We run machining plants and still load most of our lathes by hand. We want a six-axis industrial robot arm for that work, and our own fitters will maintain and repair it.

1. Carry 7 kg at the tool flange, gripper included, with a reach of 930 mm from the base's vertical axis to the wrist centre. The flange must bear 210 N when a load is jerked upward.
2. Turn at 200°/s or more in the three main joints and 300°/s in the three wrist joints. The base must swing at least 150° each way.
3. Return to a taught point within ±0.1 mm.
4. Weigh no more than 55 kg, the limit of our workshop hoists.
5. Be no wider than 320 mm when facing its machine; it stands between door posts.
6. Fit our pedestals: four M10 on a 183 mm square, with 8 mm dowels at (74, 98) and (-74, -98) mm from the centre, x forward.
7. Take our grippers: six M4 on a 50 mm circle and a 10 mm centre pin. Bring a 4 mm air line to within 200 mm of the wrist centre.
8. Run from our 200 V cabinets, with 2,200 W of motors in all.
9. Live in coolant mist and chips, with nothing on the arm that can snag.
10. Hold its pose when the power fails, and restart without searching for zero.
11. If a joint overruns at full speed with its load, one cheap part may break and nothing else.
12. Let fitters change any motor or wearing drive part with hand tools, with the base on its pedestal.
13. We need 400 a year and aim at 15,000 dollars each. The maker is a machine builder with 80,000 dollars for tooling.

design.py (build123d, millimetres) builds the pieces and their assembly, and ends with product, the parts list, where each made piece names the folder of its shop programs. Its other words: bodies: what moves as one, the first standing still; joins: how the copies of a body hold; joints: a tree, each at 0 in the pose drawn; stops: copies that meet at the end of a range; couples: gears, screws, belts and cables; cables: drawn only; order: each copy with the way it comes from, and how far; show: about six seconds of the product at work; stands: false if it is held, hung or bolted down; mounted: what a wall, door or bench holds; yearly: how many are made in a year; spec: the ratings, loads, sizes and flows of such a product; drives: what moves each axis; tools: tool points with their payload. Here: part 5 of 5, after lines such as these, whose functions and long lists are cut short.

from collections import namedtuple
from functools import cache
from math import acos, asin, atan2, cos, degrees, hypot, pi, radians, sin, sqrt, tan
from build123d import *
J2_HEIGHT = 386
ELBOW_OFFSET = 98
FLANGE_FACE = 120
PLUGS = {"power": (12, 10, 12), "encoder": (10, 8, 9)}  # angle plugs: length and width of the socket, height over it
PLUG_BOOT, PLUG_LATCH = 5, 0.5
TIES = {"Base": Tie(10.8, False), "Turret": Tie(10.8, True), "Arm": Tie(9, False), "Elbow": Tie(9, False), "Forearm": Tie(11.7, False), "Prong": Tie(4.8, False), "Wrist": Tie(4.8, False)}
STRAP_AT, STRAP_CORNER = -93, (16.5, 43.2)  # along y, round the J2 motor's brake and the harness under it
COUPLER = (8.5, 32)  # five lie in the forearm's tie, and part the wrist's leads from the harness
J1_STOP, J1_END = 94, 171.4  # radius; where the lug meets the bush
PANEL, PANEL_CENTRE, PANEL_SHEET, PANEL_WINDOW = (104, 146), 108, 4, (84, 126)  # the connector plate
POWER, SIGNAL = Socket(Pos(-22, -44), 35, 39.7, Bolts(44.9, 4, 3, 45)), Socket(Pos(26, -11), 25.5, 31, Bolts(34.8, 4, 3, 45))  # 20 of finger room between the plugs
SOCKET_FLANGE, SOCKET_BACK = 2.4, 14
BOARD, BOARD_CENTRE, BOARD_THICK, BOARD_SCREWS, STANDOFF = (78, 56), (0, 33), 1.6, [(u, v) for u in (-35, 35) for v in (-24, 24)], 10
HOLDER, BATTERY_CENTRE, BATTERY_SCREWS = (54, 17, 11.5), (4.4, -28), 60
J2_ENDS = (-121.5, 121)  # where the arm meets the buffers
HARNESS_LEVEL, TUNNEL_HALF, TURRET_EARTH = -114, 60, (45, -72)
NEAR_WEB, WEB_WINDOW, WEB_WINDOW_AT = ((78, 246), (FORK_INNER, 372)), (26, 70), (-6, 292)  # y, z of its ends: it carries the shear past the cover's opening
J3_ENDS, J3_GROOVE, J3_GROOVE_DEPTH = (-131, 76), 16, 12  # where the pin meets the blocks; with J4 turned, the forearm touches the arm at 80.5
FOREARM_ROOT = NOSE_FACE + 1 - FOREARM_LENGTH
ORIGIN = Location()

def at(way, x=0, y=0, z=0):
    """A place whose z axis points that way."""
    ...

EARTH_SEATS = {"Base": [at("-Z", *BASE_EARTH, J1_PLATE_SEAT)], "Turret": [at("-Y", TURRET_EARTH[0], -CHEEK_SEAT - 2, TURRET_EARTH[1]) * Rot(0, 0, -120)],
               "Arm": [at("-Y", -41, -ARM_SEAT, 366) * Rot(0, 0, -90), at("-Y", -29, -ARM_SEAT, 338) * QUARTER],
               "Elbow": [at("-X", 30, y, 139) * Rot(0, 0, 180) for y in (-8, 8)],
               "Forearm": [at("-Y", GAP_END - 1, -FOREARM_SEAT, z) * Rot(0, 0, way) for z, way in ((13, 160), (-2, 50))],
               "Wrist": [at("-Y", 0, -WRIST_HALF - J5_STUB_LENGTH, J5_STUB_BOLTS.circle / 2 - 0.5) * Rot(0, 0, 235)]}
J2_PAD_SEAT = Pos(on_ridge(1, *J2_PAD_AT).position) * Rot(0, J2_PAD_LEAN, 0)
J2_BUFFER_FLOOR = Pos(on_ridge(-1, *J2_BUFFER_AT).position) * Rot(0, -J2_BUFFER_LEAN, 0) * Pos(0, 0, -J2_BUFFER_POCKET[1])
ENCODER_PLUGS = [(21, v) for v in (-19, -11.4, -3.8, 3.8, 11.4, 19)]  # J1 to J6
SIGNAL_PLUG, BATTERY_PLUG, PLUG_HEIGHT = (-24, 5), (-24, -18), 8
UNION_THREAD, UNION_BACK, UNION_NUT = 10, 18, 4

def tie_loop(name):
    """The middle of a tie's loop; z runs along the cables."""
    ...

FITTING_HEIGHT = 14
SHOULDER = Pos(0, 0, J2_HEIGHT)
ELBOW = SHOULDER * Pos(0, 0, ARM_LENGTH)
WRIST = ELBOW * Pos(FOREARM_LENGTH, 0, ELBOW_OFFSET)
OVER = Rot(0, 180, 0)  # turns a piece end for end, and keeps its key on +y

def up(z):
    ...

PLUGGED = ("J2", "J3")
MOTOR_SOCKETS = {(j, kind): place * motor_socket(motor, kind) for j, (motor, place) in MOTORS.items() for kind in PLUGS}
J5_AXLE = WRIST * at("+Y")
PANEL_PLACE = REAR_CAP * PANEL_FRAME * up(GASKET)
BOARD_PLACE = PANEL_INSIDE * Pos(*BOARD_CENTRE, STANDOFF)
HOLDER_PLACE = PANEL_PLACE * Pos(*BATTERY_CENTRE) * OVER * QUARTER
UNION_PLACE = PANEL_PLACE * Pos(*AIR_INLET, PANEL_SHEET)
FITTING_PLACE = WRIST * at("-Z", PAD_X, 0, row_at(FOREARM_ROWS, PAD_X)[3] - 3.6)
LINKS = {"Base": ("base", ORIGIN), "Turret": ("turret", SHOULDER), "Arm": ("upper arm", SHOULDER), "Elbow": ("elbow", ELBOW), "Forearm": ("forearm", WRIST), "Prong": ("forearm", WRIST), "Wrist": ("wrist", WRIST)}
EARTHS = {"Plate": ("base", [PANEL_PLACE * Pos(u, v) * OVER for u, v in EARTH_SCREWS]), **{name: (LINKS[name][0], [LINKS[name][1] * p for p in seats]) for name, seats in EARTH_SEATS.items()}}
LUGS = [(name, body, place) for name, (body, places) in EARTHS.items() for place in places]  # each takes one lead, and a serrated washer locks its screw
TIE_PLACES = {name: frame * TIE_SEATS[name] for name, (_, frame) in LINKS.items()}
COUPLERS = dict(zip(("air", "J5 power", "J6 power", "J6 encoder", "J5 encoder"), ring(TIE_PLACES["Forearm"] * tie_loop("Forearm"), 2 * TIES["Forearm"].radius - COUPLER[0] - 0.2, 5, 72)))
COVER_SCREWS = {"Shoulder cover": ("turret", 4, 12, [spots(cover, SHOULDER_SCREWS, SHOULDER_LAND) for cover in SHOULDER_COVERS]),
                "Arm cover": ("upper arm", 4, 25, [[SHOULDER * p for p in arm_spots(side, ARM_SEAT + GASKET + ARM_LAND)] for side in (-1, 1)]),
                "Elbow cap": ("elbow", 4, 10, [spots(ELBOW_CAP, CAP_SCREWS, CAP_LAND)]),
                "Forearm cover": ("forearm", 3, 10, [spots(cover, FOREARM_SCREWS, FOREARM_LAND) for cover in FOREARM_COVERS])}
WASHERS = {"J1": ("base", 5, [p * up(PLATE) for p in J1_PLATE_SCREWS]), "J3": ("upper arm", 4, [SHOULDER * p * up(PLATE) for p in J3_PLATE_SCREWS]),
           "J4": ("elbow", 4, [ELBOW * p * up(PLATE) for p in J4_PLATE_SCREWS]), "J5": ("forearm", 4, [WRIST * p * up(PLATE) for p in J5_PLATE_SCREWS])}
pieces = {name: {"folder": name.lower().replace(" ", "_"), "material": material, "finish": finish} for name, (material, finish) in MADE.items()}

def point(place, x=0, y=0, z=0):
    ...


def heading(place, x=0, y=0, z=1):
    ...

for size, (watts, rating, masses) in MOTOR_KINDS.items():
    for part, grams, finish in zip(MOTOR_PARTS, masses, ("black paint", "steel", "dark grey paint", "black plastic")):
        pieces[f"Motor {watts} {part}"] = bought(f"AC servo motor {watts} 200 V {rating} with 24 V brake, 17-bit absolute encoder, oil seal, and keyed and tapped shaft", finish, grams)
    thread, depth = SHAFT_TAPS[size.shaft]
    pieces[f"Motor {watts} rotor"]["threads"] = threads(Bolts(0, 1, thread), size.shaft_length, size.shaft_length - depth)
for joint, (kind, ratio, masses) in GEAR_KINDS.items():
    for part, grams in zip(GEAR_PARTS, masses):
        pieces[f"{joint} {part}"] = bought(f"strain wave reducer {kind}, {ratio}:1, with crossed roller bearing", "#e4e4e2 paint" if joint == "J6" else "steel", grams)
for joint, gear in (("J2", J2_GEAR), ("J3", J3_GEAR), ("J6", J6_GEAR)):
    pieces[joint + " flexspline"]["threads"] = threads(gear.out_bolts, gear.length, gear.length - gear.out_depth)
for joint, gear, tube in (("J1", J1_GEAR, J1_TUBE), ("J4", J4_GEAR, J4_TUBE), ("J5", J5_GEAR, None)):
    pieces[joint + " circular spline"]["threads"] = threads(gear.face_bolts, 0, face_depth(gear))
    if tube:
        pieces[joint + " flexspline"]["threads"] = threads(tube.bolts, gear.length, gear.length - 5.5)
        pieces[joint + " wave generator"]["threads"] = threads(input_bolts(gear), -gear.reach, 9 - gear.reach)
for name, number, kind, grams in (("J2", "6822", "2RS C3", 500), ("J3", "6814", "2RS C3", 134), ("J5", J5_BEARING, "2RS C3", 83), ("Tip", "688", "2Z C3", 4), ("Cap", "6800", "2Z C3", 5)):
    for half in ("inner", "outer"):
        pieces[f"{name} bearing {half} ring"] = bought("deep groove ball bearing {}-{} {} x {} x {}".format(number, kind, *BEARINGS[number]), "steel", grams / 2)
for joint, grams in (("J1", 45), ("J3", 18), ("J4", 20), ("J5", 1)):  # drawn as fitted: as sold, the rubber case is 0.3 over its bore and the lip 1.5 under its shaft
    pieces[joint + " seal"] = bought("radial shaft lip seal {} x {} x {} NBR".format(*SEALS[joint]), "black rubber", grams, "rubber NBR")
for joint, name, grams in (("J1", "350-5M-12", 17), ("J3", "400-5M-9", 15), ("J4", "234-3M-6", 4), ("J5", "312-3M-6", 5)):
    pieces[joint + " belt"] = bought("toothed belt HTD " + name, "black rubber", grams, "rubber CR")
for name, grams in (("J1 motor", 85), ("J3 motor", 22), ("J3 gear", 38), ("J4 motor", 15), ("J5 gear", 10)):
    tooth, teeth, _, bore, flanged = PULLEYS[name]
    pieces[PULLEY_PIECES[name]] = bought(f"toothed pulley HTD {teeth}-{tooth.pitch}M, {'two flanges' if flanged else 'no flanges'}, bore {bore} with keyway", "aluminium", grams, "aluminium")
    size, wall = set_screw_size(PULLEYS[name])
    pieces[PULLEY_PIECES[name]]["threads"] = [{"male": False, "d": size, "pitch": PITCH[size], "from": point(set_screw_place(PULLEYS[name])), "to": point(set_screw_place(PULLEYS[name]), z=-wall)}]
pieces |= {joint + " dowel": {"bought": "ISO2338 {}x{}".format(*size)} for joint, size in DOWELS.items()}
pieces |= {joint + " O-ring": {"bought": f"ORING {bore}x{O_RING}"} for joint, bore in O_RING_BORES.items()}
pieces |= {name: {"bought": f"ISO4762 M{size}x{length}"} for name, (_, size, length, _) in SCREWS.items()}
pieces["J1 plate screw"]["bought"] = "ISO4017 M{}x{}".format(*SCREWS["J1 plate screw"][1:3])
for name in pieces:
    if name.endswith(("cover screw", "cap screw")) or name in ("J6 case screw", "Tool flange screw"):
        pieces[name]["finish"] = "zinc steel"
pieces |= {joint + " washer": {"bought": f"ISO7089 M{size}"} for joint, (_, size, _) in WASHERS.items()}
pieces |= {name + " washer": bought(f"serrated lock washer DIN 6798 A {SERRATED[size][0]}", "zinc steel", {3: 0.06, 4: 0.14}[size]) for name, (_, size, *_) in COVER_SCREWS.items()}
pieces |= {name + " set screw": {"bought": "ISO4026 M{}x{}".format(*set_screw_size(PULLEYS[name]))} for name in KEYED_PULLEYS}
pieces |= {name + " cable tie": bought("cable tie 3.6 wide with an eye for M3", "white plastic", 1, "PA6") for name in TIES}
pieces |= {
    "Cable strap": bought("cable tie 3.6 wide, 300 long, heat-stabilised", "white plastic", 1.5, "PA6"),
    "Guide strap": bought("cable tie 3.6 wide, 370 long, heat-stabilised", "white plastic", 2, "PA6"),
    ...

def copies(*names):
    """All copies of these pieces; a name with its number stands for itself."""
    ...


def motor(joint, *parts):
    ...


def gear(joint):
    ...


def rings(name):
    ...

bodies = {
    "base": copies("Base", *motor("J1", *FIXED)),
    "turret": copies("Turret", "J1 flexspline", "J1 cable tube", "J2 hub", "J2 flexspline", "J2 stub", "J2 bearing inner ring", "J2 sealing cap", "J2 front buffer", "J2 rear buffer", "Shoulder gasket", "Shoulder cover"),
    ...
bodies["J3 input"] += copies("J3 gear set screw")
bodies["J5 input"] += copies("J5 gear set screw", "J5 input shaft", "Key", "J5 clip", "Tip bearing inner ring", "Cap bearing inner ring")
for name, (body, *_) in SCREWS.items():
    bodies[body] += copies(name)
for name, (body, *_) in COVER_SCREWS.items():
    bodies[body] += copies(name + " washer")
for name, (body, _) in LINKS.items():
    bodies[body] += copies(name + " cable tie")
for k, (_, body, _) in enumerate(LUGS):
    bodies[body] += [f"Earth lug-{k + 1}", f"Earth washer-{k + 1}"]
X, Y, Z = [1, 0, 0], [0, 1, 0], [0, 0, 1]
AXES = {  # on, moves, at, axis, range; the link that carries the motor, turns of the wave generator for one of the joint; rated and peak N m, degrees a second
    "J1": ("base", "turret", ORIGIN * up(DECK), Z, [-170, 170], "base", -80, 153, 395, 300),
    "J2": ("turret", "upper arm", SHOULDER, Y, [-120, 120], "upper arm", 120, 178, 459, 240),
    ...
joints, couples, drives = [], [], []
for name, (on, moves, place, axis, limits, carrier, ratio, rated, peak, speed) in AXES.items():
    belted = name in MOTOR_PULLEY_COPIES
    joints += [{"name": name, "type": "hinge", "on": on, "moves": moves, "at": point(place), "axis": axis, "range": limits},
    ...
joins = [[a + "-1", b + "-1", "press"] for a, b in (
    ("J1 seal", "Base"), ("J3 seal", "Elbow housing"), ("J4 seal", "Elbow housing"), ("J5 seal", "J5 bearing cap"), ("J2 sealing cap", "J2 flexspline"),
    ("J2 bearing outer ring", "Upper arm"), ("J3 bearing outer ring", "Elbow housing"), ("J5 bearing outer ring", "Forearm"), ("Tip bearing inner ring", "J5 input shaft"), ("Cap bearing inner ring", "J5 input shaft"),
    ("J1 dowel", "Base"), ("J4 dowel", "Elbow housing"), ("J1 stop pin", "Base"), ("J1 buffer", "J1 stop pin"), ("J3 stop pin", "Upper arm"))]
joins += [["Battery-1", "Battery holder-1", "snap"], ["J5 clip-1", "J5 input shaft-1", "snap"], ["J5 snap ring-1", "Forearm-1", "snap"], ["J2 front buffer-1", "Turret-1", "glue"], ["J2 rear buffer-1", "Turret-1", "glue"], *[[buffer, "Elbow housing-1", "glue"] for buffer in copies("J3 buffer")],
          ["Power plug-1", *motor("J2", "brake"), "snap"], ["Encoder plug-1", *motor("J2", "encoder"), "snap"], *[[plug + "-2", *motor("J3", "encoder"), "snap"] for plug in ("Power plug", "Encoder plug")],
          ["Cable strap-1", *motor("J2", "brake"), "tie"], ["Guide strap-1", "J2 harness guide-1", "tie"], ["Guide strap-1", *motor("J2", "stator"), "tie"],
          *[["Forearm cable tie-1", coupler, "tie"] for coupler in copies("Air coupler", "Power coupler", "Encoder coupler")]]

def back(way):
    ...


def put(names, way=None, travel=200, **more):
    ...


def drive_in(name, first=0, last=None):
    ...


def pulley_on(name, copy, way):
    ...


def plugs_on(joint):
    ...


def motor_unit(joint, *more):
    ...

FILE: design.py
def plate_down(joint):
    return [put(joint + " washer", heading(WASHERS[joint][2][0]), 120), drive_in(joint + " plate screw")]


def belt_on(joint):
    # The J1 motor is drawn back by its jack screws, the small ones by a spring balance on a cord round them; then the plate's screws are tightened.
    return put(joint + " belt", in_place="wound")


def tie_on(name):
    return [put(name + " cable tie", in_place="tied"), drive_in(name + " tie screw")]


def earth_on(name):
    return [*[put(f"Earth {part}-{k + 1}", heading(place), 30) for k, (link, _, place) in enumerate(LUGS) if link == name for part in ("lug", "washer")], drive_in(name + " earth screw")]


def covers(gasket_name, cover_copies, name):
    each = len(COVER_SCREWS[name][3][0])
    return [step for k, (cover, lands) in enumerate(zip(cover_copies, COVER_SCREWS[name][3])) for step in (
        *[put(copy, heading(lands[0]), 80) for copy in (f"{gasket_name}-{k + 1}", cover, f"{name} washer-{k + 1}")], drive_in(name + " screw", k * each, (k + 1) * each))]


order = [
    put("Base"), put(["J1 seal", "J1 dowel", "J1 stop pin"], Z, 100), put("J1 buffer", Z, 30),
    {"group": "turret", "steps": [put(gear("J1")), put("J1 O-ring", back(Z), 60), put("J1 cable tube", Z, 100), drive_in("J1 tube screw"), put("Turret", Z, 80), drive_in("J1 output screw"),
                                  put("J2 front buffer", heading(J2_PAD_SEAT), 40), put("J2 rear buffer", heading(J2_BUFFER_FLOOR), 40)]},
    put("@turret", Z, 120), drive_in("J1 deck screw"),
    motor_unit("J1"), put("@J1 motor", back(X), 160), belt_on("J1"), put("J1 gear pulley", back(Z), 220), drive_in("J1 pulley screw"), *plate_down("J1"), drive_in("J1 jack screw"),
    {"group": "upper arm", "steps": [put("Upper arm"), put("J2 O-ring", Y, 100), put(gear("J2"), Y, 100), drive_in("J2 case screw"), put(rings("J2"), back(Y), 60)]},
    put("@upper arm", Z, 220),
    {"group": "J2 motor", "steps": [put(motor("J2")), put("J2 motor O-ring", Y, 40), put("J2 harness guide", back(Y), 100), put("Guide strap", in_place="tied")]},
    put("@J2 motor", back(Y), 180), drive_in("J2 motor screw"), drive_in("J2 end screw"), put("J2 sealing cap", Y, 60),
    put("J2 hub", Y, 80), drive_in("J2 output screw"), drive_in("J2 hub screw"), put("J2 stub", back(Y), 100), drive_in("J2 stub screw"), *plugs_on("J2"),
    {"group": "elbow", "steps": [put("Elbow housing"), put("J3 seal", Y, 40), put(rings("J3"), back(Y), 40), put("J3 buffer", back(Y), 20), put("J4 dowel", X, 100), put("J4 seal", X, 40)]},
    put("@elbow", Z, 180), put(gear("J3"), Y, 100), drive_in("J3 case screw"), drive_in("J3 output screw"), put("J3 stub", back(Y), 80), drive_in("J3 stub screw"), put("J3 stop pin", back(Y), 60),
    *pulley_on("J3 gear", "J3 gear pulley", Y), belt_on("J3"), motor_unit("J3", *plugs_on("J3")), put("@J3 motor", Y, 160), *plate_down("J3"),
    motor_unit("J4"), put("@J4 motor", path=[[-4, 0, 0], [0, 4, 30], [-165, 0, 60]]), belt_on("J4"), *plate_down("J4"),
    {"group": "forearm", "steps": [
        put("Forearm"), put("Air port plug", Z, 30), put("Air fitting", path=[[0, 0, -20], [0, -80, 0]]), put(rings("J5"), back(Y), 30), put("J5 snap ring", back(Y), 30),
        {"group": "wrist", "steps": [put("Wrist body"), put("Wave washer", Y, 30)]},
        put("@wrist", X, 120), put("J5 O-ring", Y, 60), put(gear("J5")[:2], Y, 60), drive_in("J5 output screw"), put("J5 cap O-ring", Y, 30),
        {"group": "input shaft", "steps": [put("J5 input shaft"), put("Key-1", heading(J5_AXLE, 0, 1, 0), 20), put("J5 wave generator", back(Y), 40), put("J5 clip", back(X), 30),
                                           put(rings("Tip"), back(Y), 20), put(rings("Cap"), Y, 40)]},
        put("@input shaft", Y, 60),
        {"group": "bearing cap", "steps": [put("J5 bearing cap"), put("J5 seal", Y, 20)]},
        put("@bearing cap", Y, 40), drive_in("J5 case screw"), put("Key-2", heading(J5_AXLE, 0, 1, 0), 20),
        motor_unit("J5"), put("@J5 motor", Y, 140), belt_on("J5"), *pulley_on("J5 gear", "J5 gear pulley", Y), *plate_down("J5"),
        {"group": "J6 motor", "steps": [put(motor("J6")), put("J6 motor O-ring", X, 40), put("J6 adapter", X, 40), drive_in("J6 motor screw"), put("J6 O-ring", X, 40)]},
        put("@J6 motor", X, 140), drive_in("J6 adapter screw"), put("J6 wave generator", X, 40), drive_in("J6 end screw"), put("J5 stub", back(Y), 60), drive_in("J5 stub screw"),
        put(gear("J6")[:2], X, 60), drive_in("J6 case screw"), put("Tool flange", X, 30), drive_in("Tool flange screw"),
        put("J4 shaft", back(X), 40), drive_in("J4 shaft screw"),
        {"group": "J4 gear", "steps": [put(gear("J4")), put("J4 cable tube", X, 100), drive_in("J4 tube screw"), put("J4 O-ring", back(X), 60)]},
        put("@J4 gear", back(X), 40), drive_in("J4 output screw")]},
    put("@forearm", X, 140), drive_in("J4 wall screw"), put("J4 gear pulley", back(X), 160), drive_in("J4 pulley screw"),
    *[step for name in TIES for step in tie_on(name)], put("Cable strap", in_place="tied"),
    *[put(coupler, path=[[-25, 0, 0], [0, -80, 0]]) for coupler in copies("Air coupler", "Power coupler", "Encoder coupler")], *[step for name in EARTH_SEATS for step in earth_on(name)],
    put("Rear gasket", back(X), 40), put("Rear cap", back(X), 40), drive_in("Rear cap screw"),
    {"group": "connector plate", "steps": [put("Connector plate"), put("Standoff", X, 20), drive_in("Standoff screw"), put(["Power socket", "Signal socket"], back(X), 40), drive_in("Socket screw"),
                                           put("Air union", back(X), 40), put("Air union nut", X, 30), *earth_on("Plate"), put("Battery holder", X, 30), drive_in("Battery screw"), put("Battery", X, 30),
                                           put("Encoder board", X, 30), drive_in("Board screw")]},
    put("Panel gasket", back(X), 40), put("@connector plate", back(X), 60), drive_in("Connector plate screw"),
    put("Bottom gasket", back(Z), 30), put("Bottom plate", back(Z), 30), drive_in("Bottom plate screw"),
    *covers("Shoulder gasket", copies("Shoulder cover"), "Shoulder cover"), *covers("Arm gasket", ["Near arm cover", "Far arm cover"], "Arm cover"),
    *covers("Elbow gasket", ["Elbow cap"], "Elbow cap"), *covers("Forearm gasket", copies("Forearm cover"), "Forearm cover")]

# ---------------------------------------------------------------- harness
# The controller stands in its own cabinet; its two cables end at the sockets of the connector plate.
# Rails, from the controller, which has their fuses:
#   200 V three-phase, one servo amplifier an axis: J1, J2 4.4 A (13 A peak) and J3 2.6 A (7.8) on size 16 (13 A) contacts of the power socket, J4 to J6 1.1 A (3.3) on size 20 (7.5 A)
#   24 V 2 A for the six spring-applied brakes, one relay output each; power socket
#   5 V 0.6 A for the six encoders, with an RS-485 pair each to its amplifier; signal socket, then the encoder board
# 3.6 V from the battery, through a fuse and one diode an axis on the encoder board, keeps the turn counts while the controller is off.
# Each motor has a power cable (U, V, W and earth: 0.75 mm2 for J1 and J2, 0.5 for J3, 0.25 beyond; two brake cores of 0.25) and an encoder cable (three pairs), both rated for 360 degrees of twist a metre.
# Every link has an earth lead of 1.5 mm2, one to a lug and one lug to a screw. The base's comes from the connector plate; from the elbow on each comes from the link before,
# and the earth core of the link's own motor is a second path.
# The power socket's 14 size 16 contacts: four each for J1 and J2, the three phases of J3, and the earth leads of plate, turret and arm.
# Of its 27 size 20 contacts (0.6 mm2 at most) 25 are taken: twelve brake cores, the earth core of J3, and four each for J4, J5 and J6.
# The two-channel stop button and the guard inputs are on the controller: they switch off the amplifiers' torque and the brake rail.
# The leads end in keyed plugs at the motors and the board, of which only the angle plugs of J2 and J3 are drawn
# The J3 motor is plugged outside the arm, and its leads' loop follows it in and out.
# Only crimped contacts pass the cable tubes: their housings are clipped on afterwards, in the base and at the forearm's couplers.
LANES = {  # diameter, and place in the bundle: the first to leave it lie outermost
    "J6 power": (4, -2.2, -1.9), "J6 encoder": (4, 2.2, -1.9), "air": (4, 0, 1.9), "J5 power": (4, -4.4, 1.9), "J5 encoder": (4, 4.4, 1.9), "J4 power": (4, 6.6, -1.9), "J4 encoder": (4, -6.6, -1.9),
    "J3 power": (4.5, 4.5, -5.9), "J3 encoder": (4, 2.2, 5.7), "J2 power": (5.5, -4.6, -6.3), "J2 encoder": (4, -2.2, 5.7),
    "earth": (2.5, 0.1, -5.3), "Turret earth": (2.5, 6.3, 5.2), "Base earth": (2.5, -6.3, 5.2)}
FLAT = {"J3 power": (11.2, -1.9), "J3 encoder": (8.8, 1.9), "J2 power": (-12, -1.5), "J2 encoder": (-8.8, 1.9), "earth": (14.8, -2)}  # under the J2 motor
KINDS = ("power", "encoder")
TRIO = {"J6 power": (-2.1, -1.2), "J6 encoder": (2.1, -1.2), "earth": (0, 2.2)}
Stop = namedtuple("Stop", "body centre way lanes", defaults=[{}])


def stops(body, frame, *rows, lanes={}):
    return [Stop(body, (frame * Pos(centre)).position, Vector(way).normalized(), lanes) for centre, way in rows]


def in_tie(name, way, lanes={}):
    return stops(LINKS[name][0], TIE_PLACES[name] * tie_loop(name), ((0, 0, 0), way), lanes=lanes)


def laid(row, route):
    """The places of a bundle that follows these stops without twisting: z runs along it, x along its rows."""
    places, row = [], Vector(row)
    for before, stop in zip([route[0], *route], route):
        row -= (before.way + stop.way) * (row.dot(stop.way) / (1 + before.way.dot(stop.way)))
        places.append((stop.body, Plane(stop.centre, row, stop.way).location, stop.lanes))
    return places


SERVICE_LOOP = [*stops("base", ORIGIN, ((-88, 57, 98), X), ((-38, 70, 64), (0.6, 0.3, -1)), ((5, 80, 26), (1, 0, -0.2)), ((65, 57, 51), (0.6, -1, 0.9))), *in_tie("Base", back(Y))]  # lets the plate come out by 100
J1_TWIST = [*stops("base", ORIGIN, ((48, -62, 52), (-0.8, -0.6, -0.45)), ((-8, -64, 32), (-1, 0.5, -0.1)), ((-27, -14, 34), (0.1, 1, 0.3)), ((-8, 14, 74), (0.35, 0, 1)), ((0, 0, 138), Z)),
            *stops("turret", ORIGIN, ((0, 0, 242), Z), ((0, -30, J2_HEIGHT + HARNESS_LEVEL), back(Y))), *in_tie("Turret", back(Y))]  # the shortest lead is 485 from tie to tie: 350 degrees a metre
J2_BIGHT = [*stops("turret", SHOULDER, ((-18, -108, -113), (-1, -0.4, 0.3)), ((-36, -113, -92), (-0.1, -0.2, 1)), ((-20, -119, -71), (1, -0.2, 0.2)), ((6, -120, -81), (1, 0.2, -0.7))),
            *stops("upper arm", SHOULDER, ((34, -116, -83), (1, 0, 0.7)), ((43, -118, -58), (-0.4, -0.1, 1))),
            *stops("upper arm", SHOULDER, ((18, -117, -42), (-1, 0.3, 0.1)), ((0, STRAP_AT, -39), Y), lanes=FLAT)]  # an S, 235 long; 176 are needed at either end of the range
UNDER_J2 = stops("upper arm", SHOULDER, ((0, -74, -44.3), Y), ((0, -47, -44.3), Y), lanes=FLAT)  # inside the guide
UP_THE_ARM = stops("upper arm", SHOULDER, ((33, -14, -57), (1, 0.3, 0.1)), ((69, -18, 3), (-0.1, -0.1, 1)), ((48, -26, 72), (-0.4, -0.1, 1)), ((12, -34, 180), (-0.05, -0.15, 1)))
THROUGH_WEB = stops("upper arm", SHOULDER, ((WEB_WINDOW_AT[0], -76, WEB_WINDOW_AT[1] + 4), (-0.15, -0.6, 1)))
THROUGH_J3 = [*in_tie("Arm", Z), *stops("upper arm", ELBOW, ((-35, -100, -38), (-0.5, -0.1, 1)), ((-45, -102, 4), (0.05, 0, 1)), ((-1, -103, 46), X), ((45, -102, 3), (0, 0.1, -1))),
              *stops("elbow", ELBOW, ((20, -95, -27), (-1, 0.4, 0)), ((-4, -64, -10), (-0.3, 1, 0.55)), ((-19, -37, 24), (-0.35, 0.4, 1))), *in_tie("Elbow", Z)]  # with its coil, 380: 340 degrees a metre
TO_J4 = stops("elbow", ELBOW, ((-5, -16, 95), (1, 0.9, 0.4)))
J4_TWIST = [*stops("elbow", ELBOW, ((34, 0, ELBOW_OFFSET), X)),
            *stops("forearm", WRIST, ((FOREARM_ROOT - 30, 0, 0), X), ((-311, 0, 0), X), ((-265, 24, -1), (1, 0.5, -0.2)), ((-218, 13, -18), (0.7, -1, -0.4)), ((-220, -27, -29), (-0.8, -1, -0.3)),
                   ((-276, -46, -32), (-1, 0.2, 0.4)), ((-292, -36, -13), (-0.2, 0.5, 1)), ((-281, -24, 10), (1, 0.5, 0.7)))]  # with its loop, 555 from the elbow's tie to the couplers: 297 degrees a metre
TO_PRONG = stops("forearm", WRIST, ((-150, -46, 22), (1, -0.5, 0.1)), ((-112, -57, 25), X), lanes=TRIO)
J5_SPIRAL = [*in_tie("Prong", X, TRIO), *stops("forearm", WRIST, ((-12, -59, 29), (1, 0, -0.1)), ((18, -60, 17), (0.8, -0.1, -1)), ((25, -62, -15), (-0.3, 0, -1)), lanes=TRIO),
             *stops("wrist", WRIST, ((3, -60, -34), (-1, 0.1, -0.3)), ((-22, -55, -28), (-0.6, 0.3, 1)), lanes=TRIO), *in_tie("Wrist", (0.8, 0, 0.6), TRIO)]  # it bends like a clock spring
STRETCHES = {"Base": SERVICE_LOOP, "Turret": J1_TWIST, "J2": J2_BIGHT, "J3": UNDER_J2 + UP_THE_ARM, "Arm": THROUGH_WEB, "J4": THROUGH_J3, "Elbow": TO_J4,
             "couplers": J4_TWIST, "Forearm": TO_PRONG, "Wrist": J5_SPIRAL}  # by what leaves at the end of each
BEHIND = SERVICE_LOOP + J1_TWIST + J2_BIGHT
BUNDLE = [*laid(X, BEHIND[::-1])[::-1], *laid(X, UNDER_J2 + UP_THE_ARM + THROUGH_WEB + THROUGH_J3 + TO_J4 + J4_TWIST), *laid(Z, TO_PRONG + J5_SPIRAL)]


def in_lane(name, leaves, joins=None):
    """A lead's way in the bundle, from the end of one stretch to the end of another."""
    end = lambda key: sum(map(len, list(STRETCHES.values())[:list(STRETCHES).index(key) + 1])) if key else 0
    return [(body, place * Pos(*lanes.get(name, LANES[name][1:]))) for body, place, lanes in BUNDLE[end(joins):end(leaves)]]


def alone(body, frame, *rows):
    return [(body, Plane(stop.centre, z_dir=stop.way).location) for stop in stops(body, frame, *rows)]


def lead(d, *points, finish="black rubber"):
    """Each point is a body and a place, whose z axis the lead follows."""
    return {"d": d, "finish": finish, "through": [[body, point(place), heading(place)] for body, place in points]}


def earth_lead(*points):
    return lead(LANES["earth"][0], *points, finish="yellow rubber")


def on_board(u, v, way=ORIGIN):
    return "base", BOARD_PLACE * Pos(u, v, BOARD_THICK + PLUG_HEIGHT) * way


def pole(socket, u, v):
    return "base", PANEL_PLACE * socket.place * Pos(u, v, PANEL_SHEET - SOCKET_BACK) * OVER


def on_lug(name, onward=False):
    body, places = EARTHS[name]
    return body, places[onward] * at("+X" if onward else "-X", 9, 0, 2)


def on_coupler(name, end):
    return "forearm", Pos(COUPLERS[name].position) * at("+X", end * COUPLER[1] / 2)


def branch(joint, encoder):
    """From the bundle to a motor's socket."""
    kind = KINDS[encoder]
    length, _, height = PLUGS[kind]
    ways = {"J1": alone("base", ORIGIN, *J1_LOOPS[encoder]), "J2": alone("upper arm", SHOULDER, *J2_RETURNS[encoder]), "J3": alone("upper arm", SHOULDER, *J3_LOOPS[encoder]),
            "J4": alone("elbow", ELBOW, *J4_ARCHES[encoder]), "J6": [*in_lane("J6 " + kind, "Wrist", "couplers"), *alone("wrist", WRIST, J6_TURNS[encoder])]}
    return [*ways.get(joint, []), (AXES[joint][5], MOTOR_SOCKETS[joint, kind] * (at("-X", length / 2 + PLUG_BOOT, 0, height / 2) if joint in PLUGGED else OVER))]


J1_LOOPS = [[((-129, -10, 42), (0.2, -1, -0.4)), ((-139, -54, 58), (-0.3, -0.2, 1)), ((-152, -32, 87), (-0.1, 1, 0)), ((-150, -3, 68), (0.6, 0.3, -1))],
            [((-136, -6, 113), (-0.2, -1, -0.3)), ((-130, -55, 66), (0.1, -0.2, -1)), ((-154, -30, 28), (-0.1, 1, 0.1))]]
J2_RETURNS = [[((-27, -77, -29), (-1, 0.2, 1)), ((-41, -85, 5), (0, -0.3, 1)), ((-31, -98, 34), (0.7, -0.3, 1))],
              [((-24, -79, -38), (-1, 0.1, 0.6)), ((-45, -92, 5), (0, -0.4, 1)), ((-32, -108, 33), (0.8, -0.3, 1))]]  # round the brake, inside the guide
J3_LOOPS = [[((x + 6, -20, 215), (0, 1, 0.3)), ((x + 7, 30, 216), (0, 1, 0.1)), ((x + 5, 48, 235), (-0.15, 0, 1)), ((x + 1, 28, 254), (0, -1, 0.1)), ((x, -25, 257), (0, -1, 0.1))] for x in (-9, 10)]  # 240 long
J4_ARCHES = [[((-32, -26, 69), (0, 1, 0.9)), ((-31, -12, 69), (0.1, 1, -0.9))], [((-19, -23, 72), (-0.2, 0.5, 1)), ((-28, -14, 81), (-1, 0.7, 0)), ((-39, -8, 72), (-0.5, 0.1, -1))]]
J6_TURNS = [((2, -34, -1), (0.3, 1, 0.1)), ((-9, -40, 0), (0.3, 1, 0.2))]
POWER_POLES = {"J1": (8, -4), "J2": (-9, 8), "J3": (-4, -8), "J4": (-9, 3), "J5": (-9, -3), "J6": (-3, 0), "Turret": (-4, 8), "Arm": (2, -10), "Plate": (4, 10)}
cables = []
for k, joint in enumerate(AXES):
    for encoder, kind in enumerate(KINDS):
        name, finish = f"{joint} {kind}", "green rubber" if encoder else "orange rubber"
        d = LANES.get(name, LANES["J2 " + kind])[0]
        way = [on_board(*ENCODER_PLUGS[k]) if encoder else pole(POWER, *POWER_POLES[joint])]
        if encoder and name in LANES:  # round the J1 motor
            way += alone("base", ORIGIN, ((-130, 42, way[0][1].position.Z - 8), (0.5, 0.75, -0.45)))
        if name in COUPLERS:
            cables.append(lead(d, *way, *in_lane(name, "couplers"), on_coupler(name, -1), finish=finish))
            way = [on_coupler(name, 1)]
        elif name in LANES:
            way += in_lane(name, joint)
        cables.append(lead(d, *way, *branch(joint, encoder), finish=finish))
cables += [
    lead(LANES["air"][0], ("base", UNION_PLACE * up(-UNION_BACK) * OVER), *alone("base", ORIGIN, ((-140, 16, 92), (0.1, 1, 0.1))), *in_lane("air", "couplers"), on_coupler("air", -1), finish="blue plastic"),
    lead(LANES["air"][0], on_coupler("air", 1), ("forearm", FITTING_PLACE * up(FITTING_HEIGHT) * OVER), finish="blue plastic"),
    lead(6, pole(SIGNAL, 0, 0), *alone("base", ORIGIN, ((-133, -24, 108), (0.8, 0.1, 1)), ((-131, -23, 131), (-0.5, 0, 1))), on_board(*SIGNAL_PLUG, OVER), finish="grey rubber"),
    lead(1.5, ("base", HOLDER_PLACE * Pos(HOLDER[0] / 2 - 0.9, 5, HOLDER[2])), *alone("base", ORIGIN, ((-146, -14, 113), (0, -0.9, 1))), on_board(*BATTERY_PLUG, OVER), finish="red rubber"),
    earth_lead(pole(POWER, *POWER_POLES["Plate"]), *alone("base", ORIGIN, ((-146, 20, 88), (0, 0.5, 1)), ((-158, 41, 100), (-1, 0.5, 0))), on_lug("Plate")),
    earth_lead(on_lug("Plate", True), *alone("base", ORIGIN, ((-159, 43, 89), (1, 0.3, 0))), *in_lane("Base earth", "Base"), *alone("base", ORIGIN, ((54, -54, 112), (-0.3, -0.4, 1))), on_lug("Base")),
    earth_lead(pole(POWER, *POWER_POLES["Turret"]), *in_lane("Turret earth", "Turret"), *alone("turret", SHOULDER, ((18, -104, -105), (1, 0.1, 0.6))), on_lug("Turret")),
    earth_lead(pole(POWER, *POWER_POLES["Arm"]), *in_lane("earth", "Arm"), *alone("upper arm", SHOULDER, ((-37, -88, 334), (-0.4, 0, 1))), on_lug("Arm")),
    earth_lead(on_lug("Arm", True), *in_lane("earth", "Elbow", "Arm"), on_lug("Elbow")),
    earth_lead(on_lug("Elbow", True), *alone("elbow", ELBOW, ((12, 11, 115), (-1, -0.2, -0.4)), ((6, 4, 102), (0.6, -0.5, -1))), *in_lane("earth", "couplers", "Elbow"), *alone("forearm", TIE_PLACES["Forearm"] * tie_loop("Forearm"), *[((0, 0, end * (COUPLER[1] / 2 + 5)), X) for end in (-1, 1)]),
               *in_lane("earth", "Forearm", "couplers"), on_lug("Forearm")),
    earth_lead(on_lug("Forearm", True), *in_lane("earth", "Wrist", "Forearm"), on_lug("Wrist"))]


product = {
    "name": "Six-axis industrial robot arm, 7 kg, 930 mm",
    "yearly": 400,
    "pieces": pieces,
    "bodies": bodies,
    "joins": joins,
    "joints": joints,
    "stops": [{"joint": joint, "at": angle, "between": between} for joint, angle, between in (
        ("J1", -J1_END, ["Turret-1", "J1 buffer-1"]), ("J1", J1_END, ["Turret-1", "J1 buffer-1"]), ("J2", J2_ENDS[0], ["Upper arm-1", "J2 rear buffer-1"]), ("J2", J2_ENDS[1], ["Upper arm-1", "J2 front buffer-1"]),
        ("J3", J3_ENDS[0], ["J3 stop pin-1", "J3 buffer-1"]), ("J3", J3_ENDS[1], ["J3 stop pin-1", "J3 buffer-2"]))],
    "couples": couples,
    "drives": drives,
    "tools": [{"on": "Tool flange-1", "at": point(WRIST, FLANGE_FACE), "payload_kg": 7}],
    "cables": cables,
    "order": order,
    "stands": False,
    "mounted": ["Base-1"],
    "show": [
        {"move": {"J1": -70, "J2": 35, "J3": 15, "J5": 40}, "seconds": 1.3},
        {"move": {"J2": 60, "J3": 5, "J5": 25, "J6": 90}, "seconds": 0.7},
        {"move": {"J1": 10, "J2": -15, "J3": -25, "J4": 120, "J5": -70, "J6": -90}, "seconds": 1.3},
        {"move": {"J1": 110, "J2": 55, "J3": -10, "J4": 0, "J5": 45, "J6": 270}, "seconds": 1.5},
        {"move": {"J1": 0, "J2": 0, "J3": 0, "J4": 0, "J5": 0, "J6": 0}, "seconds": 1.4}],
    "spec": {"grams": 46000, "volts": 200, "watts": 2200,
             "loads": [{"on": "Tool flange-1", "newtons": 210, "way": back(Z), "at": point(WRIST, FLANGE_FACE)}]},  # the payload, lifted at 2 g
}
